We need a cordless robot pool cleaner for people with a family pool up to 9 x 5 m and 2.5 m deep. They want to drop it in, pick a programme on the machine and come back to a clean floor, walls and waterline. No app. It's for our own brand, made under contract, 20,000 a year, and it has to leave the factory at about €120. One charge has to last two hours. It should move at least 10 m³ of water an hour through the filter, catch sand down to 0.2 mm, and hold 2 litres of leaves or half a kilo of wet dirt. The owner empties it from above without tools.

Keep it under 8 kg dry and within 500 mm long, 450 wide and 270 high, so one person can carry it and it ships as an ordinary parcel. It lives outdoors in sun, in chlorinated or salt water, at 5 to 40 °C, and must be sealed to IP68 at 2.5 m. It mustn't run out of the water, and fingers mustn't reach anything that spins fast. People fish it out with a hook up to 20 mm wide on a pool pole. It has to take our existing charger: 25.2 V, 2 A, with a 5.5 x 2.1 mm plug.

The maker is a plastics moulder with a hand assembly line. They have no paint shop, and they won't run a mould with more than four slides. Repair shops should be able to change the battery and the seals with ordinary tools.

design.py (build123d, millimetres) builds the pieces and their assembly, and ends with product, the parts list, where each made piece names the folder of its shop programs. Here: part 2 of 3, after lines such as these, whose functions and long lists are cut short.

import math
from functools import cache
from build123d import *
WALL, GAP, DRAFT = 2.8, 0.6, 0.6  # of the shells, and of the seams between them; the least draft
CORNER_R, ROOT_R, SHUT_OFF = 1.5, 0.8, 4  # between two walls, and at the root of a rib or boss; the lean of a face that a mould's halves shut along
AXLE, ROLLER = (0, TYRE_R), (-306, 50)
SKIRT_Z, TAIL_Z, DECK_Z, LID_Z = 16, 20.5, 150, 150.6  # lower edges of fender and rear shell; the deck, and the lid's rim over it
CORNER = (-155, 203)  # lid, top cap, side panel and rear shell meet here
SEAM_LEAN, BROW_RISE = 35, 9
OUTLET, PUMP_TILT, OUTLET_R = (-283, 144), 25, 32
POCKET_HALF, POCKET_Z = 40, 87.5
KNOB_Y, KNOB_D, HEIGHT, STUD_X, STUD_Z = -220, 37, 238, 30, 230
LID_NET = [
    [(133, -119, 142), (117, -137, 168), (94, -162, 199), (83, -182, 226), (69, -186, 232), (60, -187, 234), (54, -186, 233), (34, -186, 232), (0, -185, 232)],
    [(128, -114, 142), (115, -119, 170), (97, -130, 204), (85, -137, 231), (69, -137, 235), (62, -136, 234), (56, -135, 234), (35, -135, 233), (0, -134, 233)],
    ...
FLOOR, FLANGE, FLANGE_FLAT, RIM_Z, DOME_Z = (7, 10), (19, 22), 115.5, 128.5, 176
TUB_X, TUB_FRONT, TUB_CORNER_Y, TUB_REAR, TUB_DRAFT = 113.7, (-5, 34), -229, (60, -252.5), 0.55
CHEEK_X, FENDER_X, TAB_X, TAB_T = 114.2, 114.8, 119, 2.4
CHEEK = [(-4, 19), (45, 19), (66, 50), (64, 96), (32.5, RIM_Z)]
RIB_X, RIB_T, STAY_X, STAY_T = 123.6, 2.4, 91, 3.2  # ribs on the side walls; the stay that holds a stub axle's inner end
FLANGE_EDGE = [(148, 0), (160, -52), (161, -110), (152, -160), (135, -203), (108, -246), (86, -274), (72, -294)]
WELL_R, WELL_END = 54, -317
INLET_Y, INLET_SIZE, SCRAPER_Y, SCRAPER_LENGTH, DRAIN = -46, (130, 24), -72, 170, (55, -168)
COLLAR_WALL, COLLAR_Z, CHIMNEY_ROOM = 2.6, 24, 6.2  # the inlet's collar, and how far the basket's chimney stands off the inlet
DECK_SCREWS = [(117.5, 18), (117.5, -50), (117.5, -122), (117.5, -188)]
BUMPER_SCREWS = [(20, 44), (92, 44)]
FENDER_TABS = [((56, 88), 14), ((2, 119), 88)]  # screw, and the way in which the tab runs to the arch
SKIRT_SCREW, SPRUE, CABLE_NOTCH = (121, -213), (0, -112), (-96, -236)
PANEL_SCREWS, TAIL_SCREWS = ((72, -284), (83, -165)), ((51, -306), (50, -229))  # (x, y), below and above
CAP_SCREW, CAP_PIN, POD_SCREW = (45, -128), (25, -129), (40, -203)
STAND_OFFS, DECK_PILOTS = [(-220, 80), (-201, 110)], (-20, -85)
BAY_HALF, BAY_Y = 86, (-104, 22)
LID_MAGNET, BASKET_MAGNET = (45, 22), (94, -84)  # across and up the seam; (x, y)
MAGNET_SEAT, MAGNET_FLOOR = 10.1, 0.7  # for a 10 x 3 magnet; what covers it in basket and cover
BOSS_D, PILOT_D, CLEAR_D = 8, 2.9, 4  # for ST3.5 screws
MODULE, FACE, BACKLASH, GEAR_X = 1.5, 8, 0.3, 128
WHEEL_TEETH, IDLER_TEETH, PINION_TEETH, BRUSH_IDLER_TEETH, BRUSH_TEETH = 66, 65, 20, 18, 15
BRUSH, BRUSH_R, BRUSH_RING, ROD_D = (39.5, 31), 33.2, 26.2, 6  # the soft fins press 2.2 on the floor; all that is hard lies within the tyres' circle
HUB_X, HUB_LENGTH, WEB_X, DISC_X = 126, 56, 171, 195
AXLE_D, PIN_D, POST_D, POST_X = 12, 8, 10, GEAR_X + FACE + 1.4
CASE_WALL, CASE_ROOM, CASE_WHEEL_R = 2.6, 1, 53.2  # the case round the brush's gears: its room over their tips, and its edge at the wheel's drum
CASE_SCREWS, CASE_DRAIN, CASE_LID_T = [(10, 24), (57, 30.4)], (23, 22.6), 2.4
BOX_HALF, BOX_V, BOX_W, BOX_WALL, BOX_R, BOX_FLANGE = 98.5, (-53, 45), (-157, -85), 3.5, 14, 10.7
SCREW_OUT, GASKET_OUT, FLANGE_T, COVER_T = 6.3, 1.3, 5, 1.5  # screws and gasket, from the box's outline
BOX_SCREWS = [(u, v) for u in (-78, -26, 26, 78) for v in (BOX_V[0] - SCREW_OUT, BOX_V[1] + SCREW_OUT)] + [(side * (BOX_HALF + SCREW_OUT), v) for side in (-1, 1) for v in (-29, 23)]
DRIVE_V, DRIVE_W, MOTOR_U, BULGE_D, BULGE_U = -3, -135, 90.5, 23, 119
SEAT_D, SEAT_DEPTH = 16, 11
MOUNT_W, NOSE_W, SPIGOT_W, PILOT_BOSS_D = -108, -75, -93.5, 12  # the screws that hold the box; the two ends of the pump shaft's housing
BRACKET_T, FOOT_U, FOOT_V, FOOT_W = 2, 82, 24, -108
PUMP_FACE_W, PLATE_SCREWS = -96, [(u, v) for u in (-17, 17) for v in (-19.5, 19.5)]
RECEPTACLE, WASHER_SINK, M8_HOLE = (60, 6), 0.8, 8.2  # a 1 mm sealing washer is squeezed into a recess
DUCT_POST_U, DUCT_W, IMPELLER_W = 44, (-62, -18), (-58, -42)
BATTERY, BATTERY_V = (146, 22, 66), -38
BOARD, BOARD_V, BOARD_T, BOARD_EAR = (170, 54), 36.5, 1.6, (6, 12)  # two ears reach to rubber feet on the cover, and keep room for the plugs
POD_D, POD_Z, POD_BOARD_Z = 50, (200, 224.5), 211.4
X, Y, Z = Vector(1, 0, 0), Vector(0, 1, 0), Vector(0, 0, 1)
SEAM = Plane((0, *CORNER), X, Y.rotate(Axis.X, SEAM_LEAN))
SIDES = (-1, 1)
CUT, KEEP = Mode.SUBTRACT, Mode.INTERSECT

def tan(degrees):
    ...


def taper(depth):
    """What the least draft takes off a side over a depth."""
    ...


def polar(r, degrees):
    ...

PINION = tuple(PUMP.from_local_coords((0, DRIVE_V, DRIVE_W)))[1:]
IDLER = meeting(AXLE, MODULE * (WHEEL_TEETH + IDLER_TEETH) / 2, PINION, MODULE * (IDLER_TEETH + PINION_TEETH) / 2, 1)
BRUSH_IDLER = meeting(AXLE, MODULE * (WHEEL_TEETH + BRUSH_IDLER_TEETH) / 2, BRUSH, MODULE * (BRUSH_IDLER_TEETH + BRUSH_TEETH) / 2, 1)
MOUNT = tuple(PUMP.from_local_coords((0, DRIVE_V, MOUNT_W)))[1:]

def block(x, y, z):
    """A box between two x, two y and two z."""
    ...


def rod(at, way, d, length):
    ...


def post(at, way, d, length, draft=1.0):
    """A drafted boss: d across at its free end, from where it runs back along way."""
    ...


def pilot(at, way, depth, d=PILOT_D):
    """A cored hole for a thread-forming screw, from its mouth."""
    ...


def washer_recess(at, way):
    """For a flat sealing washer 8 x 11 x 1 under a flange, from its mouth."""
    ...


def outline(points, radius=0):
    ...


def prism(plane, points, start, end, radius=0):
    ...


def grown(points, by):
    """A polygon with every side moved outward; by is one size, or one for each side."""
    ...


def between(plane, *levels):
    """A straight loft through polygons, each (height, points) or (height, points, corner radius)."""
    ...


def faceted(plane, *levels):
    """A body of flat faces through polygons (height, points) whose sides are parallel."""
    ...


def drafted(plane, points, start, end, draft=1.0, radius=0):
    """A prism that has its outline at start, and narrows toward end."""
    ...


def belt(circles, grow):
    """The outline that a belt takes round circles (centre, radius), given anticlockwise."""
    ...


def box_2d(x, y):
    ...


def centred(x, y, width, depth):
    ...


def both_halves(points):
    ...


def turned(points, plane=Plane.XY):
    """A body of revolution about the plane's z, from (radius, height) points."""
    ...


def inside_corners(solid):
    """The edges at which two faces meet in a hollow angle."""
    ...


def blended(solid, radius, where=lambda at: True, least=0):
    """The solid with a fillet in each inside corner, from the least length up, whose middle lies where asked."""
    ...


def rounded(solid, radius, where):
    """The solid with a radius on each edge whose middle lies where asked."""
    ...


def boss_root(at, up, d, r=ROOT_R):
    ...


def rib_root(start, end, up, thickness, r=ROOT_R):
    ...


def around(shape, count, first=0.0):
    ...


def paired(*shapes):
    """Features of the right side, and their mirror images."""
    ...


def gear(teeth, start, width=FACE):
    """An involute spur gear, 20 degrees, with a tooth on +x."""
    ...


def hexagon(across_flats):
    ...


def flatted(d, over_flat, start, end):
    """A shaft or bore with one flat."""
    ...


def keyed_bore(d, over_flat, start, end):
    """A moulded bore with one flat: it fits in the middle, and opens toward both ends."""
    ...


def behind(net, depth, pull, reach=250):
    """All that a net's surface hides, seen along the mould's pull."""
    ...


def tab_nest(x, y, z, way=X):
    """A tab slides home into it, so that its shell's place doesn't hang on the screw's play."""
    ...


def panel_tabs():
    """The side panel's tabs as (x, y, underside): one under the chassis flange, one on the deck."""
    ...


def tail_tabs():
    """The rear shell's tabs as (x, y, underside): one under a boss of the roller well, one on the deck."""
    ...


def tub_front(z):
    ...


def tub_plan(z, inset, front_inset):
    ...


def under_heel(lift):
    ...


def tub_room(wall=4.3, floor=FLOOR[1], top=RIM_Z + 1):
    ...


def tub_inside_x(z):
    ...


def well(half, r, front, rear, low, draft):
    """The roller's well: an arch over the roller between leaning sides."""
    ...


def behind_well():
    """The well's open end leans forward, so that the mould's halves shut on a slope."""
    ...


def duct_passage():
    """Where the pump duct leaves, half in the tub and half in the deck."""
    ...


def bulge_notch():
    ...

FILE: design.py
def chassis_side_holes():
    """Holes of the right side that the mould's side slide makes."""
    inner = 105
    holes = [axle_bore(), post((HUB_X, *BRUSH), -X, 16, HUB_X - inner, -DRAFT), rod((0, *BRUSH), X, ROD_D + 0.2, 10), rod((38, *ROLLER), X, PIN_D + 0.2, 12), rod((inner, *MOUNT), X, CLEAR_D, 10)]
    holes += [pilot((POST_X, *at), -X, 28.5, PILOT_D + 0.05) for at in (IDLER, BRUSH_IDLER)] + [pilot((POST_X, *at), -X, POST_X - CHEEK_X) for at in CASE_SCREWS]
    return holes + [pilot((TAB_X, *at), -X, TAB_X - inner) for at, way in FENDER_TABS]


def axle_bore():
    return rod((STAY_X - 3, *AXLE), X, AXLE_D, HUB_X - STAY_X + 3)


def cheek_side(low, high):
    """All outboard of the cheek's drafted inner face."""
    inner = lambda z: 111.7 - (z - FLANGE[0]) * tan(TUB_DRAFT)
    return prism(Plane.XZ, [(inner(low), low), (200, low), (200, high), (inner(high), high)], -100, 100)


def case_outline(grow):
    """The outside of the case round the brush's gears, in the side view."""
    over_tips = lambda teeth: MODULE * (teeth / 2 + 1) + CASE_ROOM + CASE_WALL
    return belt([((1, FLANGE[0] + 4), 4), (BRUSH, over_tips(BRUSH_TEETH)), (BRUSH_IDLER, over_tips(BRUSH_IDLER_TEETH)), ((30, 64), 4)], grow)


def case_body(grow, start, end, draft):
    return Solid.make_loft([Plane.YZ.offset(x) * case_outline(grow + (POST_X - x) * tan(draft)) for x in (start, end)], ruled=True)


def gear_case():
    """It keeps fingers and stones from the teeth, and stiffens the cheek."""
    wall = case_body(-0.2, CHEEK_X - 3, POST_X, DRAFT) - rounded(case_body(-CASE_WALL, CHEEK_X, POST_X, -DRAFT), ROOT_R, lambda at: at.X < CHEEK_X + 1)
    bosses = [post((POST_X, *at), -X, BOSS_D - 0.6, POST_X - CHEEK_X + 3, DRAFT) for at in CASE_SCREWS]
    return (wall.fuse(*bosses) & cheek_side(0, RIM_Z)) - post((CHEEK_X, *AXLE), X, 2 * CASE_WHEEL_R - 0.4, 30, DRAFT)


def make_gear_guard():
    """It shuts the case, and steadies the brush idler's post; turned over, it fits the other side."""
    with BuildPart() as guard:
        add(Solid.extrude(Face(case_outline(-0.2)), Z * CASE_LID_T))
        add([rod((*at, 0), Z, BOSS_D + 0.6, CASE_LID_T) for at in CASE_SCREWS[1:]])
        holes = [(AXLE, 2 * CASE_WHEEL_R), (BRUSH, ROD_D + 0.6), (CASE_DRAIN, 5), *((at, CLEAR_D) for at in (BRUSH_IDLER, *CASE_SCREWS))]
        add([rod((*at, 0), Z, d, CASE_LID_T) for at, d in holes] + [block((-10, 0.5), (0, 40), (0, CASE_LID_T))], mode=CUT)
    return guard.part


WALL_NORMAL = X.rotate(Axis.Y, -TUB_DRAFT)


def side_wall(y, z):
    """A place on the outside of the tub's right wall."""
    return Vector(TUB_X - (z - FLANGE[0] - 1) * tan(TUB_DRAFT), y, z)


def side_boss(at, x, d, draft=1.0):
    """A boss that stands out to x from the right wall or its cheek, with a fillet at its root."""
    foot, up = (Vector(CHEEK_X, *at), X) if at[0] > tub_front(at[1]) else (side_wall(*at), WALL_NORMAL)
    return [post((x, *at), -X, d, x - foot.X + 1, draft), boss_root(foot, up, d + 2 * (x - foot.X - 1) * tan(draft))]


def side_ribs():
    """They tie the axle and the gears' posts to each other, to the flange and to the deck's screws."""
    up, down = ([(y, RIM_Z - 9) for x, y in DECK_SCREWS], [(y, FLANGE[1] - 0.8) for y in (-6, -49, IDLER[0], -140)])
    ends = {AXLE: [IDLER, BRUSH, BRUSH_IDLER, *up[:2], *down[:2]], IDLER: [*up[1:3], *down[1:]], BRUSH_IDLER: [BRUSH, (BRUSH_IDLER[0] + 14.5, BRUSH_IDLER[1] - 8.5), (BRUSH_IDLER[0] + 4, BRUSH_IDLER[1] + 16.5)]}
    lines, cheek = [(a, b) for a in ends for b in ends[a]], prism(Plane.YZ, grown(CHEEK, -0.1), 105, RIB_X)
    ribs = [drafted(Plane((0, *a), Vector(0, *b) - Vector(0, *a), X), box_2d((0, math.dist(a, b)), (-RIB_T / 2, RIB_T / 2)), 112.4, RIB_X, DRAFT) for a, b in lines]
    on_wall = [rib_root(side_wall(*a), side_wall(*b), WALL_NORMAL, RIB_T - 0.03) for a, b in lines if a != BRUSH_IDLER]
    on_cheek = [rib_root((CHEEK_X, *a), (CHEEK_X, *b), X, RIB_T - 0.05) & cheek for a, b in lines if {a, b} & {BRUSH, BRUSH_IDLER}]
    return ribs + on_wall + on_cheek


DRAIN_FLAP, DRAIN_STUDS, DRAIN_SINK = centred(0, 2, 40, 36), [(-12, 14), (12, 14)], 1.2
FLAP_T, FLAP_R, STUD_HOLE = 1, 4, 3.4


def flap_stud(at, way, wall):
    """A soft stud on a flap, whose barb is pulled through a wall."""
    r = STUD_HOLE / 2
    return turned([(0, 0), (r, 0), (r, wall), (r + 0.7, wall), (r + 0.7, wall + 0.8), (1, wall + 3.2), (0, wall + 3.2)], Plane(at, z_dir=way))


def drain_outline(side, grow):
    return grown([(x + side * DRAIN[0], y + DRAIN[1]) for x, y in DRAIN_FLAP], grow)


def round_inlet(*levels):
    """A body round the inlet, through levels (height, distance from the inlet)."""
    return between(Plane.XY, *((z, grown(centred(0, INLET_Y, *INLET_SIZE), out), 3.4 + out) for z, out in levels))


def collar_out(z):
    return COLLAR_WALL - (z - FLOOR[1]) * tan(1)


def flange_top(x):
    """The flange falls toward its edge, for the side slide's draft."""
    return FLANGE[1] - max(x - FLANGE_FLAT, 0) * tan(0.8)


def well_valley():
    """The fillet between the roller's arch and the tub's rear wall."""
    wall = lambda z: (TUB_REAR[1] + (z - FLANGE[0]) * tan(TUB_DRAFT) + 0.03, z)
    section = Face(Wire.make_circle(WELL_R + 2.77, Plane(ROLLER))) + Face(outline([wall(62), (TUB_REAR[1] + 2, 62), (TUB_REAR[1] + 2, 80), wall(80)]))
    section = section.fillet_2d(ROOT_R, section.vertices().sort_by_distance(wall(68))[:1])
    return Solid.extrude(Plane.YZ.offset(-60) * section, X * 120) & block((-POCKET_HALF - 3.7, POCKET_HALF + 3.7), (TUB_REAR[1] - 4, TUB_REAR[1] + 1.5), (64, 78))


def chassis_walls():
    """Tub, flange, roller well, cheeks, keel, stays and collar, rounded into each other."""
    lean, well_half, top = (RIM_Z - FLANGE[0]) * tan(TUB_DRAFT), POCKET_HALF + 4.4, AXLE[1] + 12
    tub = faceted(Plane.XY, tub_plan(FLOOR[0], 0.4, -10), tub_plan(FLANGE[0] + 1, 0, -10), tub_plan(RIM_Z, lean, -10)) - under_heel(0)
    flange = prism(Plane.XY, both_halves(FLANGE_EDGE), *FLANGE) & prism(Plane.XZ, both_halves([(170, 0), (170, flange_top(170)), (FLANGE_FLAT, FLANGE[1])]), -50, 350)
    band = FLANGE_EDGE[:5] + grown(both_halves(FLANGE_EDGE), -2.8)[4::-1]
    lip = drafted(Plane.XY, band, FLANGE[0], FLOOR[0], 1.5) - prism(Plane.YZ, [(-100, FLOOR[0] - 1), (-220, FLANGE[0] - 4), (-220, 0)], 0, 200)
    walls = tub.fuse(flange, *paired(lip), well(well_half, WELL_R + 2.8, TUB_REAR[1] + 2.5, WELL_END, FLANGE[0], 0.55))
    walls -= prism(Plane.YZ, [(tub_front(0), 0), (100, 0), (100, 140), (tub_front(140), 140)], -200, 200)
    walls = blended(walls, CORNER_R, lambda at: at.Z < FLANGE[1] + 1, 10)
    cheek = prism(Plane.YZ, CHEEK, 105, CHEEK_X) & cheek_side(0, RIM_Z)
    keel = prism(Plane.YZ, [(-1, BRUSH[1] - 8), (BRUSH[0] + 7, BRUSH[1] - 8), (BRUSH[0] + 9, RIM_Z), (30, RIM_Z)], -3, 3) & drafted(Plane.XY, centred(0, 0, 4.4, 200), RIM_Z, FLANGE[0], 0.55)
    walls = blended(walls.fuse(*paired(cheek), keel), CORNER_R, lambda at: at.Y > 0 and abs(at.X) < TUB_X - 2, 100)
    corner = [(well_half - 1.6 - (z - FLANGE[0]) * tan(0.55), TUB_REAR[1] + (z - FLANGE[0] - 1) * tan(TUB_DRAFT), z) for z in (FLANGE[1] - 1, 64)]
    walls = walls.fuse(well_valley(), *paired(rib_root(*corner, -Y, 3.2, CORNER_R)))
    vault = well(POCKET_HALF + 1.1, WELL_R, TUB_REAR[1] + 1.7, WELL_END - 5, 0, 0.55)
    walls = walls.cut(rounded(tub_room(), CORNER_R, lambda at: at.Z < RIM_Z), rounded(vault, CORNER_R, lambda at: abs(at.X) > 30 and at.Z > 1 and at.Y > WELL_END - 4))
    stay = prism(Plane.YZ, [(-13, FLOOR[1] - 1), (tub_front(FLOOR[1] - 1) - 1.5, FLOOR[1] - 1), (tub_front(top) - 1.5, top), (-11.5, top)], 80, 105)
    stay &= drafted(Plane.XY, box_2d((STAY_X, STAY_X + STAY_T), (-50, 50)), top, FLOOR[1] - 1, -TUB_DRAFT)
    walls = walls.fuse(*paired(stay), round_inlet(*((z, collar_out(z)) for z in (FLOOR[1] - 1, COLLAR_Z))))
    return blended(walls, ROOT_R, lambda at: abs(at.X) < STAY_X + 6 and INLET_Y - 20 < at.Y < tub_front(at.Z) - 2)


def make_chassis():
    with BuildPart() as chassis:
        add(chassis_walls())
        add(paired(gear_case()))
        add(paired(*(prism(Plane.XY, centred(x, y - 3, 12, 18), RIM_Z - 3, RIM_Z, 3) for x, y in BUMPER_SCREWS)))
        for x, y in BUMPER_SCREWS:
            gusset = prism(Plane.YZ, [(tub_front(110) - 1, 110), (y + 3, RIM_Z - 5), (y + 3, RIM_Z - 2), (tub_front(RIM_Z) - 2, RIM_Z - 2)], 0, 110)
            add(paired(*(gusset & drafted(Plane.XY, centred(x + dx, y, 2, 60), RIM_Z - 2, 108, DRAFT) for dx in (-4.8, 4.8))))
        # Outside of the side walls: axle boss, brush housing, idler posts, ribs, and bosses for fender and deck
        bosses = [(AXLE, HUB_X - 1.8, 20), (BRUSH, HUB_X, 22.4), *((at, TAB_X, BOSS_D) for at, way in FENDER_TABS), *((at, POST_X, POST_D, DRAFT) for at in (IDLER, BRUSH_IDLER))]
        outer = [shape for boss in bosses for shape in side_boss(*boss)] + side_ribs()
        for x, y in DECK_SCREWS:
            outer += [prism(Plane.XY, [(111, y - 4.4), (x + 4, y - 4), (x + 4, y + 4), (111, y + 4.4)], RIM_Z - 11, RIM_Z, 0) & prism(Plane.XZ, [(110, RIM_Z - 10.6), (125, RIM_Z - 10), (125, RIM_Z), (110, RIM_Z)], -100, 300)]
        add(paired(*outer))
        on_flange, (tail_x, tail_y), seat = (PANEL_SCREWS[0], SKIRT_SCREW), TAIL_SCREWS[0], tail_tabs()[0][2] + TAB_T
        add(paired(*(post((*at, FLANGE[0] + 12), -Z, BOSS_D, 11) for at in on_flange), post((tail_x, tail_y, seat + 13), -Z, BOSS_D, 13), drafted(Plane.XY, box_2d((42, tail_x), (tail_y - 1.4, tail_y + 1.4)), seat, seat + 13)))
        add(paired(tab_nest(*panel_tabs()[0]), *(boss_root((x, y, flange_top(x + 5)), Z, BOSS_D + 0.28) for x, y in on_flange)))
        add([round_inlet((FLOOR[0] - 1, -0.3), (COLLAR_Z + 1, 0)), prism(Plane.XY, centred(0, SCRAPER_Y, SCRAPER_LENGTH + 0.4, 2), 0, 12)], mode=CUT)
        for side in SIDES:  # the drain flaps lie in recesses, so that nothing stands out under the floor
            add(prism(Plane.XY, drain_outline(side, 3), FLOOR[1] - 1, FLOOR[1] + DRAIN_SINK, FLAP_R + 3))
            add(prism(Plane.XY, drain_outline(side, 0.6), 0, FLOOR[0] + DRAIN_SINK, FLAP_R + 0.6), mode=CUT)
            add([rod((side * DRAIN[0] + dx, DRAIN[1] + dy, 0), Z, d, 12) for dx, dy, d in [(-9, -4, 12), (9, -4, 12), *((*at, STUD_HOLE) for at in DRAIN_STUDS)]], mode=CUT)
        add(paired(*chassis_side_holes(), bulge_notch(), *(pilot((*at, FLANGE[0]), Z, 14) for at in on_flange), pilot((tail_x, tail_y, seat), Z, 14)), mode=CUT)
        add(paired(*(pilot((*at, RIM_Z), -Z, 8.5) for at in DECK_SCREWS), *(rod((*at, RIM_Z), -Z, CLEAR_D, 3) for at in BUMPER_SCREWS)), mode=CUT)
        add([behind_well(), prism(Plane.YZ, [(WELL_END - 1, FLANGE[0] - 1), (WELL_END + 5, FLANGE[0] - 1), (WELL_END - 1, FLANGE[0] + 5)], -60, 60)], mode=CUT)
        add([duct_passage(), drafted(Plane.XY, centred(*CABLE_NOTCH, 5.4, 16), RIM_Z + 1, RIM_Z - 6, 2)], mode=CUT)  # the notch takes the charging cable
    return chassis.part


def deck_body(inset):
    """The deck's outer shape, inset under its skin: a flat front round the basket, and a dome over box and pump."""
    low = RIM_Z - 3 * bool(inset)
    rim = tub_plan(RIM_Z, (RIM_Z - FLANGE[0]) * tan(TUB_DRAFT), 0)[1]
    (side, front), corner, rear = rim[:3]
    seam = lambda z: CORNER[0] + (CORNER[1] - z) * tan(SEAM_LEAN)
    tray = drafted(Plane.XY, grown(box_2d((-side, side), (-135, front + 1.5)), -inset), low, DECK_Z - inset, 1.5)
    foot = both_halves([(side - 0.4, -108), (side - 0.4, corner[1]), rear])
    top = both_halves([(97, seam(DOME_Z) + 15), (90, -208), (46, -245)])
    rise = lambda z: [tuple(a + (b - a) * (z - RIM_Z) / (DOME_Z - RIM_Z) for a, b in zip(p, q)) for p, q in zip(foot, top)]
    dome = between(Plane.XY, *((z, grown(rise(z), -1.06 * inset)) for z in (low, DOME_Z - inset)))
    tray, dome = (rounded(body, CORNER_R + WALL - inset, lambda at: at.Z > low + 1) for body in (tray, dome))
    return tray.fuse(dome) if inset else blended(tray.fuse(dome), CORNER_R)


def basket_plan(z, grow=0.0):
    """The basket's outline at a height: it tapers downward, most in front."""
    down = DECK_Z - z
    wire = Wire.make_polygon(grown(box_2d((-BAY_HALF + 0.03 * down, BAY_HALF - 0.03 * down), (BAY_Y[0] + 0.03 * down, BAY_Y[1] - 0.23 * down)), grow))
    wire = wire.fillet_2d(20 + grow, wire.vertices().group_by(Axis.Y)[-1])
    return Plane.XY.offset(z) * wire.fillet_2d(12 + grow, wire.vertices().group_by(Axis.Y)[0])


def basket_body(low, high, grow=0.0):
    return Solid.make_loft([basket_plan(low, grow), basket_plan(high, grow)], ruled=True)


def upright(grow, start, end, draft=1.0):
    """A drafted body on the outline of the basket's rim."""
    return Solid.make_loft([Pos(0, 0, z - DECK_Z) * basket_plan(DECK_Z, grow - abs(z - start) * tan(draft)) for z in (start, end)], ruled=True)


def box_tongue():
    """It fills the notch over the sealed box's bulge, and holds the box down."""
    (y, z), r = PINION, BULGE_D / 2
    tongue = prism(Plane.YZ, [(y - r + 0.1, z + 4), (y + r - 0.1, z + 4), (y + r + 1.3, RIM_Z), (y - r - 1.3, RIM_Z)], 100, 120)
    return (tongue & drafted(Plane.XY, centred(110.8, y, WALL, 60), RIM_Z, z, 0.55)) - rod((100, y, z), X, BULGE_D - 0.12, 20)


def make_deck():
    with BuildPart() as deck:
        add(deck_body(0))
        add(paired(*(prism(Plane.XY, box_2d((107, x + 4.4), (y - 5, y + 5)), RIM_Z, RIM_Z + WALL, 2) for x, y in DECK_SCREWS)))
        add(deck_body(WALL), mode=CUT)
        pilots = [drafted(Plane.XY, box_2d((106.5, tub_inside_x(RIM_Z) + 0.1), (y - 1.3, y + 1.3)), DECK_Z - 1, RIM_Z - 3, DRAFT) for y in DECK_PILOTS]  # they drop into the tub's rim
        add(paired(box_tongue(), *pilots, tab_nest(*panel_tabs()[1]), tab_nest(*tail_tabs()[1], -Y), turned([(0, 0), (2, 0), (2, 2), (1.5, 2.6), (0, 2.6)], Plane((*CAP_PIN, DOME_Z)))))
        seats = [PANEL_SCREWS[1], TAIL_SCREWS[1], CAP_SCREW]
        add(paired(*(post((*at, DOME_Z - 9), Z, BOSS_D, 8) for at in seats)))
        add(paired(post((*POD_SCREW, POD_Z[0] - 3), -Z, BOSS_D, POD_Z[0] - DOME_Z - 2)))
        fillet([edge for edge in inside_corners(deck.part) if edge.is_closed and edge.length > math.pi * BOSS_D], ROOT_R)
        add(paired(*(pilot((*at, DOME_Z), -Z, 10) for at in seats), pilot((*POD_SCREW, POD_Z[0] - 3), -Z, POD_Z[0] - DOME_Z - 3)), mode=CUT)
        add(paired(*(rod((*at, RIM_Z), Z, CLEAR_D, WALL) for at in DECK_SCREWS)), mode=CUT)
        add([upright(0.5, DECK_Z + 1, DECK_Z - 4), duct_passage(), rod((0, KNOB_Y, DOME_Z - 5), Z, 15.5, 6)], mode=CUT)  # the cable hole passes the pod's plug, and lets the air out
        add(block((-1.3, 1.3), (KNOB_Y, KNOB_Y + 15), (DOME_Z - 5, DOME_Z)), mode=CUT)  # for the studs' two wires
    return deck.part


def make_scraper():
    with BuildPart() as scraper:
        add(prism(Plane.YZ, scraper_section(), -SCRAPER_LENGTH / 2, SCRAPER_LENGTH / 2))
    return scraper.part


def scraper_section():
    """A tee, whose barbed blade snaps through the floor's slot and stops just short of the ground."""
    return both_halves([(3.5, 2), (3.5, 0), (1.1, 0), (1.1, -3.1), (1.6, -3.1), (0.9, -5), (0.6, -9)])


def make_drain_flap():
    with BuildPart() as flap:
        add(prism(Plane.XY, DRAIN_FLAP, 0, FLAP_T, FLAP_R))
        add([flap_stud((*at, FLAP_T), Z, FLOOR[1] - FLOOR[0]) for at in DRAIN_STUDS])
    return flap.part


LIP_Z, LIP_OUT = (16.5, 21), CHIMNEY_ROOM + 0.3


def lip_hollow():
    return round_inlet((LIP_Z[0], collar_out(LIP_Z[0]) - 0.1), (LIP_Z[1], LIP_OUT - 0.9))


def make_inlet_seal():
    """Stretched over the inlet's collar, down to its fillet; its lip wipes the basket's chimney, and the dirty side's pressure spreads it."""
    foot, (root, tip), sleeve = FLOOR[1] + ROOT_R, LIP_Z, COLLAR_WALL + 1.4
    with BuildPart() as seal:
        add(round_inlet((foot, sleeve - 0.1), (root, sleeve), (tip - 0.6, LIP_OUT), (tip, LIP_OUT - 0.1)))
        add([round_inlet(*((z, collar_out(z) - 0.1) for z in (foot, root))), lip_hollow()], mode=CUT)
    return seal.part


# ---- Drive train; z points outboard
def make_bush(bore, outer, length):
    """A flanged acetal bush, from under its flange; it is 0.06 tight in its seat."""
    r, mouth, seat = bore / 2 + 0.13, bore / 2 + 0.13 + taper(length / 2 + 1), outer / 2 + 0.03
    with BuildPart() as bush:
        add(turned([(r, -length / 2), (mouth, 0.4 - length), (mouth + 0.4, -length), (seat - 0.6, -length), (seat - taper(length - 1), 1 - length), (seat, 0), (seat + 2, 0), (seat + 2, 1.5), (mouth + 0.5, 1.5), (mouth, 1)]))
    return bush.part


def make_axle_bush():
    return make_bush(AXLE_D - 0.05, 16, 12)


def make_roller_bush():
    return make_bush(PIN_D, 12, 10)


AXLE_HEAD_X, AXLE_SEAT, AXLE_TAP = STAY_X - 0.2, HUB_X - STAY_X - 2, 13
AXLE_LENGTH = round(HUB_X + HUB_LENGTH + 1.9 - AXLE_HEAD_X, 1)


def stub_axle_profile():
    r, seat = AXLE_D / 2, AXLE_SEAT
    return [(0, -2.5), (8.5, -2.5), (9, -2), (9, 0), (r + 0.04, 0), (r + 0.04, seat), (r - 0.05, seat + 0.5), (r - 0.05, AXLE_LENGTH - 0.8), (r - 0.85, AXLE_LENGTH), (0, AXLE_LENGTH)]


def make_stub_axle():
    """From under its head; knurled where it is pressed into the chassis's stay and side wall."""
    with BuildPart() as axle:
        add(turned(stub_axle_profile()))
        add([rod((0, 0, AXLE_LENGTH), -Z, 5, AXLE_TAP), rod((0, 0, AXLE_LENGTH), -Z, 4.2, AXLE_TAP + 3)], mode=CUT)
    return axle.part


PIN_HEAD_X = POCKET_HALF + 4.2
PIN_GROOVE, PIN_LENGTH = 2 * PIN_HEAD_X + 0.3, 2 * PIN_HEAD_X + 3.8
PIN_NECK, PIN_SLOT = 7, 1  # groove for a DIN 6799 7 clip


def roller_pin_profile():
    r = PIN_D / 2
    return [(0, -2), (5.5, -2), (6, -1.5), (6, 0), (r, 0), (r, PIN_LENGTH - 0.6), (r - 0.6, PIN_LENGTH), (0, PIN_LENGTH)]


def make_roller_pin():
    r = PIN_D / 2 + 1
    with BuildPart() as pin:
        add(turned(roller_pin_profile()))
        add(turned([(PIN_NECK / 2, PIN_GROOVE), (r, PIN_GROOVE), (r, PIN_GROOVE + PIN_SLOT), (PIN_NECK / 2, PIN_GROOVE + PIN_SLOT)]), mode=CUT)
    return pin.part


ROD_GROOVE = GEAR_X + FACE + 0.4
ROD_HALF, ROD_CHAMFER = ROD_GROOVE + 3, 0.5
ROD_NECK, ROD_SLOT = 4, 0.8  # groove for a DIN 6799 4 clip


def make_brush_rod():
    r, neck = ROD_D / 2, ROD_NECK / 2
    with BuildPart() as brush_rod:
        add(turned([(0, 0), (r, 0), (r, ROD_GROOVE), (neck, ROD_GROOVE), (neck, ROD_GROOVE + ROD_SLOT), (r, ROD_GROOVE + ROD_SLOT), (r, ROD_HALF - ROD_CHAMFER), (r - ROD_CHAMFER, ROD_HALF), (0, ROD_HALF)]))
        mirror(about=Plane.XY)
    return brush_rod.part


def idler_hub():
    r = POST_D / 2 + 0.12
    return turned([(r + taper(FACE + 4.5), -3.5), (r + 0.6, -4), (7.8, -4), (8, FACE / 2), (7.9, FACE + 1), (r, FACE + 1)])


def make_idler():
    rim = MODULE * IDLER_TEETH / 2 - 5.5
    with BuildPart() as idler:
        add(gear(IDLER_TEETH, 0))
        add([post((0, 0, 2.5), -Z, 2 * rim, 3), post((0, 0, FACE - 2.5), Z, 2 * rim, 3)], mode=CUT)
        add(around(block((7, rim + 0.5), (-1, 1), (0.5, FACE - 0.5)), 6))
        add([rod((0, 0, 0), Z, POST_D + 2, FACE), *around(rod((28, 0, 0), Z, 12, FACE), 6, 30)], mode=CUT)
        add(idler_hub())
    return idler.part


def small_gear(teeth):
    """A small gear, cored out round its hub from the outboard side."""
    return gear(teeth, 0) - turned([(7.2, 3), (MODULE * teeth / 2 - 4.3, 3), (MODULE * teeth / 2 - 4.1, FACE + 1), (7, FACE + 1)])


def make_brush_idler():
    with BuildPart() as idler:
        add(gear(BRUSH_IDLER_TEETH, 0))
        add(rod((0, 0, 0), Z, POST_D + 2, FACE), mode=CUT)
        add(idler_hub())
        add(turned([(7.6, 2.5), (9.4, 2.5), (9.6, FACE + 2), (7.4, FACE + 2)]), mode=CUT)
    return idler.part


def make_pinion():
    """On the gear motor's 8 mm shaft with a flat."""
    with BuildPart() as pinion:
        add(small_gear(PINION_TEETH))
        add(post((0, 0, -7), Z, 13.6, 7.5))
        add(keyed_bore(8.02, 7.02, -7, FACE), mode=CUT)
    return pinion.part


CORE_X, CORE_HEX = (5.5, 110.3), 10


def make_brush_gear():
    """Gear, journal and driving hexagon in one."""
    shoulder = CORE_X[1] + 0.3 - GEAR_X
    with BuildPart() as brush_gear:
        add(gear(BRUSH_TEETH, 0))
        add(turned([(5.7, 3), (7.2, 3), (7.35, FACE + 1), (5.55, FACE + 1)]), mode=CUT)
        add(turned([(0, shoulder), (5.6, shoulder), (AXLE_D / 2 - taper(15), -15), (AXLE_D / 2, 0), (AXLE_D / 2, 1), (0, 1)]))
        add(drafted(Plane.XY, hexagon(CORE_HEX + 0.08), shoulder, shoulder - 12, 0.6))
        add(post((0, 0, FACE), -Z, ROD_D + 0.3, FACE + 13 - shoulder, DRAFT), mode=CUT)
    return brush_gear.part


def core_section(grow=0.0):
    """The brush core's extruded outline: six ribs on a hexagon."""
    rib = [(7 + grow, -1.3 - grow), (13 + grow, -1.3 - grow), (13 + grow, 1.3 + grow), (7 + grow, 1.3 + grow), polar((7 + grow) / math.cos(math.radians(30)), 30)]
    return [tuple(Vector(*p).rotate(Axis.Z, 60 * k + 30))[:2] for k in range(6) for p in rib]


def make_brush_core():
    with BuildPart() as core:
        add(prism(Plane.XY, core_section(), 0, CORE_X[1] - CORE_X[0]))
        add(prism(Plane.XY, hexagon(CORE_HEX), 0, CORE_X[1] - CORE_X[0]), mode=CUT)
    return core.part


def make_brush_plug():
    """The core's inner bearing on the rod; its flange keeps the rings on."""
    with BuildPart() as plug:
        add(turned([(0, -2.8), (8, -2.8), (8, -2), (15, -2), (15, 0), (0, 0)]))
        add(drafted(Plane.XY, hexagon(CORE_HEX + 0.08), 0, 10, 0.6))
        add(post((0, 0, -3), Z, ROD_D + 0.3, 14, DRAFT), mode=CUT)
    return plug.part


GATE_R, GATE_SINK = 14, 0.8


def make_brush_ring():
    """Eight fins on a sleeve, keyed to the core's ribs; the fins are thin, so that the robot's weight in water bends them."""
    half = BRUSH_RING / 2
    with BuildPart() as ring:
        add(turned([(12.2, 0), (15.8, 0), (15.6, half), (12.35, half)]))
        add(around(drafted(Plane.XY, [(14.5, -0.95), (BRUSH_R, -0.6), (BRUSH_R, 0.6), (14.5, 0.95)], 0, half - 1, DRAFT), 8))
        add(around(drafted(Plane.XY, box_2d((10, 13.11), (-1.42, 1.42)), half, 0, 0.6), 6, 30), mode=CUT)
        add(around(drafted(Plane.XY, centred(GATE_R, 0, 8, 4.4), half, half - GATE_SINK, 20), 6), mode=CUT)  # the gate's vestige lies in one of these notches
        mirror(about=Plane.XY)
    return ring.part

# ---- Sealed box and pump, in the pump's frame
def box_section(grow):
    return grown(box_2d((-BOX_HALF, BOX_HALF), BOX_V), grow), BOX_R + grow


def box_body(inset, start, end):
    return between(Plane.XY, *((w, *box_section((BOX_W[1] - w) * tan(1) - inset)) for w in (start, end)))


def box_flange(start, end, draft):
    points, radius = box_section(BOX_FLANGE)
    return drafted(Plane.XY, points, start, end, draft, radius)


def drive_axis(u):
    return Plane((u, DRIVE_V, DRIVE_W), Y, X)


def bulge_bore():
    """Seat of bearing 688 and of the lip seal 8 x 16 x 5, reamed H7; the drill's point forms its shoulder."""
    return turned([(0, 92), (6.35, 92), (6.5, BULGE_U - SEAT_DEPTH - 0.55), (SEAT_D / 2, BULGE_U - SEAT_DEPTH), (SEAT_D / 2, BULGE_U - 0.6), (8.4, BULGE_U), (0, BULGE_U)], drive_axis(0))


def nose_bore():
    """The motor's pilot boss and the two lip seals 6 x 16 x 5 sit in one bore, reamed H7."""
    foot, r = NOSE_W - SEAT_DEPTH - 0.5, PILOT_BOSS_D / 2
    return turned([(0, SPIGOT_W), (r + 0.5, SPIGOT_W), (r, SPIGOT_W + 0.5), (r, foot - 1.15), (SEAT_D / 2, foot), (SEAT_D / 2, NOSE_W - 0.5), (8.4, NOSE_W), (0, NOSE_W)])


def gasket_path(width, start, end):
    (outer, big), (inner, small) = box_section(GASKET_OUT + width / 2), box_section(GASKET_OUT - width / 2)
    return prism(Plane.XY, outer, start, end, big) - prism(Plane.XY, inner, start, end, small)


MOUNT_U = tub_inside_x(MOUNT[1] - BOSS_D / 2) - 0.05


def make_motor_box():
    floor, rim = BOX_W[1] - BOX_WALL, BOX_W[0]
    with BuildPart() as box:
        add(rounded(box_body(0, BOX_W[1], rim), CORNER_R + BOX_WALL, lambda at: at.Z > floor))
        add(box_flange(rim, rim + FLANGE_T, 1))
        fillet(inside_corners(box.part), CORNER_R)
        add([post((u, v, rim + 15), -Z, 7.4, 11) for u, v in BOX_SCREWS])
        add(paired(turned([(0, 97), (BULGE_D / 2 + 0.1, 97), (BULGE_D / 2 - 0.15, BULGE_U), (0, BULGE_U)], drive_axis(0))))
        add(post((0, 0, NOSE_W), -Z, 22.6, NOSE_W - BOX_W[1] + 1))
        add(paired(post((MOUNT_U, DRIVE_V, MOUNT_W), -X, BOSS_D, MOUNT_U - BOX_HALF + 1)))
        add(paired(post((DUCT_POST_U, 0, DUCT_W[0]), -Z, BOSS_D, DUCT_W[0] - floor)))
        add([post((u, v, BOX_W[1] + 4), -Z, 7.4, 5) for u, v in PLATE_SCREWS])
        fillet([edge for edge in inside_corners(box.part) if (edge @ 0.5).Z > rim + FLANGE_T + 2 and edge.length > 20], ROOT_R)
        add([rounded(box_body(BOX_WALL, floor, rim - 1), CORNER_R, lambda at: at.Z > floor - 1), rounded(gasket_path(3.7, rim, rim + 2.3), 0.5, lambda at: at.Z > rim + 2)], mode=CUT)
        add(post((0, 0, SPIGOT_W), Z, 18, floor + 1 - SPIGOT_W))
        feet = [(side * FOOT_U, DRIVE_V + dv) for side in SIDES for dv in (-FOOT_V, FOOT_V)]
        add([post((u, v, FOOT_W), Z, BOSS_D, floor + 1 - FOOT_W) for u, v in feet] + [post((u, v, PUMP_FACE_W + BRACKET_T), Z, BOSS_D, 6) for u, v in PLATE_SCREWS])
        fillet([edge for edge in inside_corners(box.part) if abs((edge @ 0.5).Z - floor) < 0.01], ROOT_R)
        cradle = [box_2d((BATTERY[0] / 2 + 0.4, BATTERY[0] / 2 + 2.8), (-51, -34)), box_2d((40, 62), (BATTERY_V + BATTERY[1] / 2 + 0.4, BATTERY_V + BATTERY[1] / 2 + 2.8))]
        edge = BOARD[0] / 2
        guides = [box_2d((edge + 0.15, edge + 3), (BOARD_V - 3, 43)), box_2d((edge - 2.5, edge + 2), (BOARD_V - 3, BOARD_V - 0.1)), box_2d((edge - 2.5, edge + 2), (BOARD_V + BOARD_T + 0.1, 43))]
        add(paired(*(drafted(Plane.XY, rib, floor + 1, floor - 18, 0.6) for rib in cradle), *(drafted(Plane.XY, rib, floor + 1, floor - 20, 0.55) & box_body(1, floor + 1, rim) for rib in guides)))
        add([drafted(Plane.XY, box_2d((u - 1.3, u + 1.3), v), floor + 1, floor - 3) for u in (-30, 30) for v in ((BOARD_V - 2.4, BOARD_V - 0.15), (BOARD_V + BOARD_T + 0.15, 43))])
        add([pilot((u, v, FOOT_W), Z, floor - FOOT_W) for u, v in feet] + [pilot((u, v, PUMP_FACE_W + BRACKET_T), Z, 10.5) for u, v in PLATE_SCREWS], mode=CUT)
        add([pilot((u, v, rim), Z, 13) for u, v in BOX_SCREWS] + paired(pilot((DUCT_POST_U, 0, DUCT_W[0]), -Z, DUCT_W[0] - BOX_W[1]), bulge_bore(), pilot((MOUNT_U, DRIVE_V, MOUNT_W), -X, 9.5)), mode=CUT)
        add([*paired(rod((*RECEPTACLE, floor), Z, M8_HOLE, BOX_WALL), washer_recess((*RECEPTACLE, floor), Z)), nose_bore()], mode=CUT)
    return box.part


def make_box_cover():
    """Stainless sheet: through a thermal pad it gives the motors' heat to the water that leaves the filter."""
    points, radius = box_section(BOX_FLANGE)
    with BuildPart() as cover:
        add(prism(Plane.XY, points, 0, COVER_T, radius))
        add([rod((u, v, 0), Z, CLEAR_D, COVER_T) for u, v in BOX_SCREWS], mode=CUT)
    return cover.part


def make_box_gasket():
    """A moulded loop of 3 mm cord, squeezed to 2.3; it is stretched round the groove's inner wall."""
    points, radius = box_section(GASKET_OUT - 0.4)
    path = outline(points, radius)
    with BuildPart() as gasket:
        add(Solid.sweep(Face(Wire.make_circle(1.5, Plane(path @ 0, z_dir=path % 0))), path))
    return gasket.part


def make_thermal_pad():
    """The three motors press 1 into it."""
    with BuildPart() as pad:
        add(prism(Plane.XY, centred(0, 0, 130, 32), 0, 6))
    return pad.part


PAD, PAD_T, PAD_R = centred(0, 0, 130, 16), 3.5, 2


def make_battery_pad():
    with BuildPart() as pad:
        add(prism(Plane.XY, PAD, 0, PAD_T, PAD_R))
    return pad.part


BRACKET_HOLES = [(0, 0, 12.2)] + [(*polar(15.5, 45 + 90 * k), 3.3) for k in range(4)]  # for a 37 mm gearbox: M3 on 31
BRACKET_HALF, BRACKET_DROP, BRACKET_REACH, BRACKET_FOOT = FOOT_V + 5, FOOT_W - DRIVE_W, 17, MOTOR_U - FOOT_U + 5


def make_motor_bracket():
    """From the gearbox's face, z along its shaft; the foot lies toward +y."""
    t, drop = BRACKET_T, BRACKET_DROP
    with BuildPart() as bracket:
        with BuildSketch(Plane.YZ) as section:
            Polygon((-BRACKET_REACH, 0), (drop - t, 0), (drop - t, -BRACKET_FOOT), (drop, -BRACKET_FOOT), (drop, t), (-BRACKET_REACH, t), align=None)
            fillet(section.vertices().sort_by_distance((drop - t, 0))[0], t)
            fillet(section.vertices().sort_by_distance((drop, t))[0], 2 * t)
        extrude(amount=BRACKET_HALF, both=True)
        add([rod((x, y, 0), Z, d, t) for x, y, d in BRACKET_HOLES] + [rod((side * FOOT_V, drop, FOOT_U - MOTOR_U), -Y, CLEAR_D, t) for side in SIDES], mode=CUT)
    return bracket.part


PLATE_SIZE, PLATE_R = (44, 49), 4  # its edge stands well behind the ribs that hold the battery
PLATE_HOLES = [(0, 0, 12.2)] + [(*polar(12.5, 90 * k), 3.3) for k in range(4)] + [(u, v, CLEAR_D) for u, v in PLATE_SCREWS]  # for a 42 mm motor: M3 on 25


def make_pump_plate():
    with BuildPart() as plate:
        add(prism(Plane.XY, centred(0, 0, *PLATE_SIZE), 0, BRACKET_T, PLATE_R))
        add([rod((x, y, 0), Z, d, BRACKET_T) for x, y, d in PLATE_HOLES], mode=CUT)
    return plate.part


BLADES, BLADE_SWEEP, BLADE_RISE, BLADE_T = 3, 90, 13, 2.4


def blade(inner, outer, under, over, lean=0):
    """A helical body between two radii, from under to over a blade's middle surface; its sides may lean out toward its foot."""
    sections = []
    for k in range(7):
        plane, corners = Plane((0, 0, 1.5 + BLADE_RISE * k / 6), (*polar(1, BLADE_SWEEP * k / 6), 0), Z), []
        for r, dw in ((inner, -under), (outer, -under), (outer, over), (inner, over)):
            flare = -(dw + BLADE_T / 2) * tan(lean)
            corners.append(plane.from_local_coords((r + flare, flare * (k / 3 - 1), dw)))
        sections.append(outline(corners))
    return Solid.make_loft(sections)


def make_impeller():
    """Three blades of 52 mm pitch; the hub sits on a 6 mm shaft with a flat."""
    length = IMPELLER_W[1] - IMPELLER_W[0]
    with BuildPart() as impeller:
        add(around(blade(8, OUTLET_R - 1.2, BLADE_T / 2, BLADE_T / 2), BLADES))
        add(post((0, 0, length), -Z, 19, length, DRAFT))
        add(around(blade(7, 12, 20, -0.8, SHUT_OFF) & post((0, 0, 0), Z, 19.5, length, DRAFT), BLADES))  # under the blades the draft runs the other way
        add([turned([(5.4, -1), (7.4, -1), (7.2, length - 3), (5.6, length - 3)]), keyed_bore(6.02, 5.02, 0, length)], mode=CUT)
    return impeller.part


def duct_windows():
    """They take the grille's barbs."""
    return paired(block((OUTLET_R, OUTLET_R + 30), (-5.4, 5.4), (DUCT_W[1] - 7.8, DUCT_W[1] - 4.95)))


GUARD_W, GUARD_T = DUCT_W[1] - 11.2, 3


def guard_key(grow):
    return block((-1.2 - grow, 1.2 + grow), (-OUTLET_R - 1.6, grow - OUTLET_R - 0.3), (GUARD_W, GUARD_W + GUARD_T - 0.2 + 2 * grow))


def make_finger_guard():
    """It comes out behind the grille, so that the impeller can be cleared and changed from outside."""
    r = OUTLET_R
    with BuildPart() as guard:
        add(rod((0, 0, GUARD_W), Z, 20.8, GUARD_T))  # over the impeller's hub; the gaps round it are 3.9, for children's fingers
        add([rod((0, 0, GUARD_W), Z, 2 * outer, GUARD_T) - rod((0, 0, GUARD_W), Z, 2 * inner, GUARD_T) for inner, outer in ((14.3, 15.9), (19.8, 21.4), (25.3, 26.9), (r - 1.2, r + 1.12))])
        add(around(block((4.5, r), (-0.9, 0.9), (GUARD_W, GUARD_W + GUARD_T)), 5, 90))
        add(guard_key(0.15), mode=CUT)
    return guard.part


def make_pump_duct():
    """Intake cage, bell mouth and shroud; its socket takes the finger guard, on a key, and then the grille."""
    r, (mouth, end), foot = OUTLET_R, DUCT_W, BOX_W[1] + 0.5
    with BuildPart() as duct:
        add(turned([(r + 2.5, mouth), (r + 4.5, mouth), (r + 4.5, mouth + 2.6), (r + 3.1, mouth + 3), (r + 2.7, end), (r + 1.4, end), (r + 1.27, GUARD_W), (r - 0.1, GUARD_W), (r + 0.3, mouth + 4), (r + 1, mouth + 1.3)]))
        add(guard_key(0))
        add(around(drafted(Plane.XY, box_2d((r + 2.55, r + 4.8), (-1, 1)), mouth, foot, DRAFT) & rod((0, 0, BOX_W[1]), Z, 2 * r + 8.4, 30), 40))  # gaps of 3.9 at most
        add(turned([(r + 4.1, foot), (r + 6, foot), (r + 6, foot + 2), (r + 4.1, foot + 2)]))  # ties the bars' ends, outside them
        add(paired(prism(Plane.XY, box_2d((r + 3, DUCT_POST_U + 5.5), (-6, 6)), mouth, mouth + WALL, 2)))
        add([*paired(rod((DUCT_POST_U, 0, mouth), Z, CLEAR_D, WALL)), block((-2.2, 2.2), (r, r + 4), (end - 3.2, end)), *duct_windows()], mode=CUT)
    return duct.part


# ---- Basket
BASKET_Z, BASKET_WALL, CHIMNEY_Z, MESH_T = 14, 2.2, 50, 0.3
WINDOW_Z, RIM_TOP = (24, 142), DECK_Z + 4.2


def basket_walls():
    """For the right, left, front and rear wall: a plane on its inner face with z inward, and the outline of its mesh."""
    walls = []
    for origin, along, up, spans in (
            ((BAY_HALF - BASKET_WALL, 0), -Y, (0.03, 0), ((29, 87), (0, 91))), ((BASKET_WALL - BAY_HALF, 0), Y, (-0.03, 0), ((-87, -29), (-91, 0))),
            ((0, BAY_Y[1] - BASKET_WALL), X, (0, 0.23), ((-61, 61), (-65, 65))), ((0, BAY_Y[0] + BASKET_WALL), -X, (0, -0.03), ((-69, 69), (-73, 73)))):
        up = Vector(*up, 1)
        low, high = ((z - DECK_Z) * up.length for z in (WINDOW_Z[0] - 4, WINDOW_Z[1] + 4))
        walls.append((Plane((*origin, DECK_Z), along, along.cross(up)), [(spans[0][0], low), (spans[0][1], low), (spans[1][1], high), (spans[1][0], high)]))
    return walls


def basket_windows(plane, mesh):
    """Two rows of windows under a mesh, which is welded to the bars between them."""
    a, b, c, d = (Vector(p) for p in mesh)
    spot = lambda s, t: tuple((a + (b - a) * s) * (1 - t) + (d + (c - d) * s) * t)[:2]
    columns = round((c - d).length / 45)
    cells = [[spot(i / columns, j / 2), spot((i + 1) / columns, j / 2), spot((i + 1) / columns, (j + 1) / 2), spot(i / columns, (j + 1) / 2)] for i in range(columns) for j in range(2)]
    level = Vector(plane.z_dir.X, plane.z_dir.Y, 0).normalized()
    return [Solid.extrude(plane.offset(0.5) * Face(outline(grown(cell, -3.2))), level * -4.5) for cell in cells]


def chimney(grow, top):
    return round_inlet(*((z, CHIMNEY_ROOM + grow - (z - LIP_Z[1]) * tan(1)) for z in (BASKET_Z - 1 + 2 * bool(grow), top)))


FLAP_STUDS = [(x, INLET_Y + 11.5) for x in (-48, -16, 16, 48)]


def magnet_pockets(way):
    """A magnet snaps in from the far side, and pulls itself against the pocket's floor."""
    return paired(turned([(0, 0), (5.02, 0), (5.02, 3.02), (4.79, 3.05), (4.79, 3.25), (5, 3.5), (0, 3.5)], Plane((*BASKET_MAGNET, RIM_TOP + way * MAGNET_FLOOR), z_dir=Z * way)))


def magnet_ears(low, high):
    x, y = BASKET_MAGNET
    return paired(prism(Plane.XY, box_2d((BAY_HALF - 1, x + 8), (y - 8, y + 8)), low, high, 3))


def make_basket():
    with BuildPart() as basket:
        add([basket_body(BASKET_Z, DECK_Z + 1), upright(3, DECK_Z, RIM_TOP), *magnet_ears(DECK_Z, RIM_TOP)])
        x, y = BASKET_MAGNET
        add(paired(drafted(Plane.XY, box_2d((BAY_HALF, x + 4), (y + 14, y + 36)), DECK_Z, DECK_Z + 3, 1, 2), drafted(Plane.XY, box_2d((x + 1.4, x + 4), (y + 14, y + 36)), DECK_Z + 1, DECK_Z + 14)))  # finger tabs
        add(basket_body(BASKET_Z + BASKET_WALL, RIM_TOP + 1, -BASKET_WALL), mode=CUT)
        add(chimney(BASKET_WALL, CHIMNEY_Z))
        add([chimney(0, CHIMNEY_Z - BASKET_WALL), round_inlet((BASKET_Z, CHIMNEY_ROOM + 1.3), (BASKET_Z + 2, CHIMNEY_ROOM))], mode=CUT)  # with a lead-in for the seal's lip
        add(prism(Plane.XY, centred(0, INLET_Y - 3, INLET_SIZE[0], 19), CHIMNEY_Z - 4, CHIMNEY_Z + 1, 4), mode=CUT)
        add([rod((*at, CHIMNEY_Z), -Z, STUD_HOLE, BASKET_WALL) for at in FLAP_STUDS], mode=CUT)
        add([window for wall in basket_walls() for window in basket_windows(*wall)] + magnet_pockets(-1), mode=CUT)
    return basket.part


def make_mesh(wall):
    with BuildPart() as mesh:
        add(prism(Plane.XY, basket_walls()[wall][1], 0, MESH_T))
    return mesh.part


def make_side_mesh():
    return make_mesh(0)


def make_front_mesh():
    return make_mesh(2)


def make_rear_mesh():
    return make_mesh(3)


INLET_FLAP = centred(0, 0, 138, 32)


def make_inlet_flap():
    with BuildPart() as flap:
        add(prism(Plane.XY, INLET_FLAP, 0, FLAP_T, FLAP_R))
        add([flap_stud((x, y - INLET_Y, 0), -Z, BASKET_WALL) for x, y in FLAP_STUDS])
    return flap.part


def cover_dome(inset):
    return upright(-2.8 - inset, RIM_TOP - 2 * bool(inset), 182 - inset, 7)


def make_basket_cover():
    with BuildPart() as cover:
        add([cover_dome(0), upright(2.8, RIM_TOP, RIM_TOP + BASKET_WALL), *magnet_ears(RIM_TOP, RIM_TOP + 4.2)])
        add(upright(-2.7, RIM_TOP + 1, RIM_TOP - 3, 2))  # locating lip
        add([cover_dome(BASKET_WALL), upright(-4.9, RIM_TOP - 4, RIM_TOP + 0.5), *magnet_pockets(1)], mode=CUT)
        add(drafted(Plane.XY, centred(0, sum(BAY_Y) / 2, 70, 2.4), 181, 190))  # grip
        add(paired(rod((50, sum(BAY_Y) / 2, 178), Z, 4, 5)), mode=CUT)  # air vents
    return cover.part


# ---- Control pod under the knob, from the knob's axis
POD_BOARD_D, POD_BOARD_SCREWS = 41, [(-16.5, 0), (16.5, 0)]
TAG_T = 0.5
TAG_Z = STUD_Z - 3 - TAG_T  # the two studs are the electrodes that sense the water


def make_control_pod():
    """Clear: the charge lamps shine through the ring that stands round the knob."""
    r, (low, top) = POD_D / 2, POD_Z
    with BuildPart() as pod:
        add(turned([(4.1, top), (19.2, top), (19.4, 232.4), (21.2, 232.4), (21.4, top), (r - 1.5, top), (r - 0.4, top - 1.5), (r, low), (r - 2, low), (r - 2.5, low + 0.5), (r - 2.5, low + 2.9), (r - 3.8, low + 2.9), (r - 4.05, top - 2.5), (4.1, top - 2.5)]))
        add(paired(post((STUD_X, 0, TAG_Z), -Z, 9.2, TAG_Z - low, 0.6), drafted(Plane.XY, box_2d((r - 1.8, STUD_X), (-1.5, 1.5)), low, top - 2, 0.6)))
        add([post((x, y, POD_BOARD_Z + BOARD_T), Z, 6, top - POD_BOARD_Z - BOARD_T - 1) for x, y in POD_BOARD_SCREWS])
        add([pilot((x, y, POD_BOARD_Z + BOARD_T), Z, 9, 2.4) for x, y in POD_BOARD_SCREWS] + paired(pilot((STUD_X, 0, TAG_Z), -Z, 8, 5.05), pilot((STUD_X, 0, low), Z, 17)), mode=CUT)
    return pod.part


def make_pod_base():
    """A plug with an O-ring closes the pod; two ears stand on the deck's pillars."""
    r, low = POD_D / 2, POD_Z[0]
    ear = [(0, -12), (STUD_X + 5, -6), (POD_SCREW[0] + 6, POD_SCREW[1] - KNOB_Y - 2), (POD_SCREW[0] + 2, POD_SCREW[1] - KNOB_Y + 6), (0, 20)]
    with BuildPart() as base:
        add([rod((0, 0, low - 3), Z, POD_D, 3), *paired(prism(Plane.XY, ear, low - 3, low))])
        add(turned([(18.4, low), (21, low), (21 - taper(4.5), low + 4.5), (20.4, low + 5), (18.6, low + 5)]))
        add([rod((0, 0, low - 3), Z, 12.2, 3), *paired(rod((STUD_X, 0, low - 3), Z, CLEAR_D, 3), rod((POD_SCREW[0], POD_SCREW[1] - KNOB_Y, low - 3), Z, CLEAR_D, 3))], mode=CUT)
    return base.part


def make_control_board():
    with BuildPart() as board:
        add(rod((0, 0, 0), Z, POD_BOARD_D, BOARD_T))
        add([rod((x, y, 0), Z, 3.2, BOARD_T) for x, y in POD_BOARD_SCREWS], mode=CUT)
    return board.part


def board_outline():
    (x, y), (width, length) = (size / 2 for size in BOARD), BOARD_EAR
    return both_halves([(x - width, -y), (x - width, -y - length), (x, -y - length), (x, y)])


def make_main_board():
    with BuildPart() as board:
        add(prism(Plane.XY, board_outline(), 0, BOARD_T))
    return board.part


MAIN_BOARD = Plane((0, BOARD_V + BOARD_T, BOX_W[1] - BOX_WALL - 0.1 - BOARD[1] / 2), X, -Y)  # in the pump's frame, parts toward the motors


# ---- Floats of closed-cell foam. They leave the robot 2.5 N in water, and lie low, so that its weight keeps its tail on a wall
FLOAT_Z, BELLY_FLOAT_Y, QUARTER_FLOAT_HALF = 192, (-144, -108), 40


def make_lid_float():
    """It also keeps the basket from floating up."""
    with BuildPart() as foam:
        add(drafted(Plane.XY, box_2d((-57, 57), (-76, 12)), FLOAT_Z, 240, 2, 14))
        add(behind(LID_NET, WALL + 0.1, SEAM.z_dir), mode=KEEP)
    return foam.part


def make_belly_float():
    """Between basket and sealed box; the water passes over it and round its ends."""
    with BuildPart() as foam:
        add(drafted(Plane.XY, box_2d((-101, 101), BELLY_FLOAT_Y), 0, 50, 1.5, 5))
    return foam.part


def make_quarter_float():
    """On the flange beside the roller's well, from its middle; turned over, it fits the other side."""
    with BuildPart() as foam:
        add(drafted(Plane.XY, [(45.5, -254), (60.5, -254), (109, -233), (109, -243), (84, -278), (45.5, -278)], 0, QUARTER_FLOAT_HALF, 1, 3))
        mirror(about=Plane.XY)
    return foam.part


def make_tail_float():
    """From the heel of the floor, under the sealed box."""
    with BuildPart() as foam:
        add(drafted(Plane.XY, both_halves([(104, -2), (104, -34), (56, -55)]), 0, 40, 1.5, 4))
        add(prism(Plane.YZ, [(0, 26), (0, 41), (-48, 41)], -110, 110), mode=CUT)
    return foam.part


NOSE_FLOAT_X, NOSE_FLOAT_Z = sum(x for x, y in BUMPER_SCREWS) / 2, (66, 101)


def make_nose_float():
    """On the tub's front wall, over the brush; a driver reaches the bumper's screws through it."""
    with BuildPart() as foam:
        add(between(Plane.XY, *((z, box_2d((-51 + less, 51 - less), (tub_front(z) + 0.1, 74 - less)), 4) for z, less in zip(NOSE_FLOAT_Z, (0, 0.8)))))
        add([post((x - NOSE_FLOAT_X, y, NOSE_FLOAT_Z[0]), Z, 10, 36, 1.5) for x, y in BUMPER_SCREWS], mode=CUT)
    return foam.part


# ---- Bought parts
def pan_screw(d, length, head, height, tip):
    """From under its head, with a cross recess."""
    with BuildPart() as screw:
        add(turned([(0, -length), (tip[0] / 2, -length), (d / 2, tip[1] - length), (d / 2, 0), (head / 2, 0), (head / 2, 0.55 * height), (0.33 * head, height), (0, height)]))
        add(around(block((0, 0.27 * head), (-0.06 * head, 0.06 * head), (0.4 * height, height)), 4), mode=CUT)
    return screw.part


def ring(bore, outer, height):
    with BuildPart() as part:
        Cylinder(outer / 2, height, align=(Align.CENTER, Align.CENTER, Align.MIN))
        if bore:
            Hole(bore / 2)
    return part.part


def nut(d, across_flats, height, collar=0.0):
    with BuildPart() as part:
        add(prism(Plane.XY, hexagon(across_flats), 0, height))
        add(rod((0, 0, 0), Z, across_flats - 0.4, height + collar))
        Hole(d / 2)
    return part.part


def e_clip(groove, outer, thickness):
    with BuildPart() as clip:
        add(ring(groove, outer, thickness))
        add(prism(Plane.XY, [(0, -0.43 * groove), (0.3 * groove, -0.43 * groove), (outer / 2, -0.6 * groove), (outer / 2, 0.6 * groove), (0.3 * groove, 0.43 * groove), (0, 0.43 * groove)], 0, 1), mode=CUT)
    return clip.part


def make_stud_screw():
    with BuildPart() as screw:
        add(turned([(0, -10), (2, -10), (2, 0), (3.5, 0), (3.5, 3.6), (3.1, 4), (0, 4)]))
        add(prism(Plane.XY, hexagon(3), 2, 4), mode=CUT)
    return screw.part


def lip_seal(shaft):
    with BuildPart() as seal:
        add(turned([(shaft / 2, 0), (8.12, 0), (8.12, 5), (7, 5), (7, 1.5), (5.4, 1.5), (5.4, 4), (shaft / 2, 4), (shaft / 2 - 0.04, 3), (shaft / 2 + 0.4, 2)]))
    return seal.part


def make_insert():
    """Its flange traps the ring tag of a lead. The knurl, 5.4 across, melts into the boss and isn't drawn"""
    with BuildPart() as insert:
        add(turned([(2, -8), (2.5, -8), (2.5, -1), (3.8, -1), (3.8, 0), (2, 0)]))
    return insert.part


def make_ring_tag():
    with BuildPart() as tag:
        add([rod((0, 0, 0), Z, 8.6, TAG_T), block((-1.5, 1.5), (0, 10), (0, TAG_T)), block((-1.5, 1.5), (6, 10), (-2, 0))])
        Hole(2.6)
    return tag.part


def make_buffer():
    """A rubber foot on the box's cover; an ear of the board presses 0.6 into it."""
    with BuildPart() as buffer:
        add(turned([(0, -3), (4.2, -3), (5, 0), (0, 0)]))
    return buffer.part


def make_gland():
    with BuildPart() as gland:
        add(turned([(2.8, -8), (6, -8), (6, 5.5), (8.35, 5.5), (8.35, 17), (6, 22), (2.8, 22)]))
        add(prism(Plane.XY, hexagon(15), 0, 3.5) - rod((0, 0, 0), Z, 6, 4))
    return gland.part


def make_socket():
    """Fitted from behind the panel; from its flange's face."""
    with BuildPart() as socket:
        add(turned([(0, -9), (3.25, -9), (3.25, -2), (7, -2), (7, 0), (4, 0), (4, WALL + 2.5), (2.8, WALL + 2.5), (2.8, -4), (1, -4), (1, 3), (0, 3)]))
    return socket.part


def make_socket_nut():
    with BuildPart() as ring_nut:
        add(ring(8, 11.5, 2))
        add(around(block((4.9, 6), (-0.8, 0.8), (0, 2)), 2), mode=CUT)
    return ring_nut.part


RECEPTACLE_REACH, PLUG_HEIGHT, PLUG_LENGTH = 14, 15, 22


def make_receptacle():
    """M8 to IEC 61076-2-104, fitted from inside; from its flange's face."""
    with BuildPart() as receptacle:
        add([prism(Plane.XY, hexagon(14), -3, 0), rod((0, 0, -7), Z, 8, RECEPTACLE_REACH + 7)])
        add(rod((0, 0, RECEPTACLE_REACH), -Z, 5.6, 6), mode=CUT)
    return receptacle.part


def make_plug():
    """Angled, from the receptacle's end; its lead leaves along x."""
    with BuildPart() as plug:
        add([rod((0, 0, -5.5), Z, 10, PLUG_HEIGHT + 5.5), rod((0, 0, PLUG_HEIGHT - 4.6), X, 8.6, PLUG_LENGTH)])
        add(rod((0, 0, 0), -Z, 8, 6), mode=CUT)
    return plug.part


DRIVE_SHAFT = GEAR_X + FACE - MOTOR_U
MOTOR_LENGTH, PUMP_LENGTH = 68, 56


def make_gear_motor():
    """Gearbox, motor and encoder cap, from the gearbox's face."""
    with BuildPart() as motor:
        add(turned([(0, -MOTOR_LENGTH), (15.5, -MOTOR_LENGTH), (15.5, -61), (17, -61), (17, -24), (18.5, -24), (18.5, 0), (6, 0), (6, 2), (4.05, 2), (4.05, -12), (0, -12)]))
        add([rod((x, y, 0), -Z, 3, 6) for x, y, d in BRACKET_HOLES[1:]], mode=CUT)
    return motor.part


def make_gear_motor_shaft():
    with BuildPart() as shaft:
        end = DRIVE_SHAFT - 0.05
        add([rod((0, 0, -11.9), Z, 8, DRIVE_SHAFT - 3.1), flatted(8, 7, DRIVE_SHAFT - 15, end) & turned([(0, 0), (4.1, 0), (4.1, end - 1.5), (3.4, end), (0, end)])])  # with a lead-in for bearing and seal
        add(rod((0, 0, DRIVE_SHAFT), -Z, 4, 10), mode=CUT)
    return shaft.part
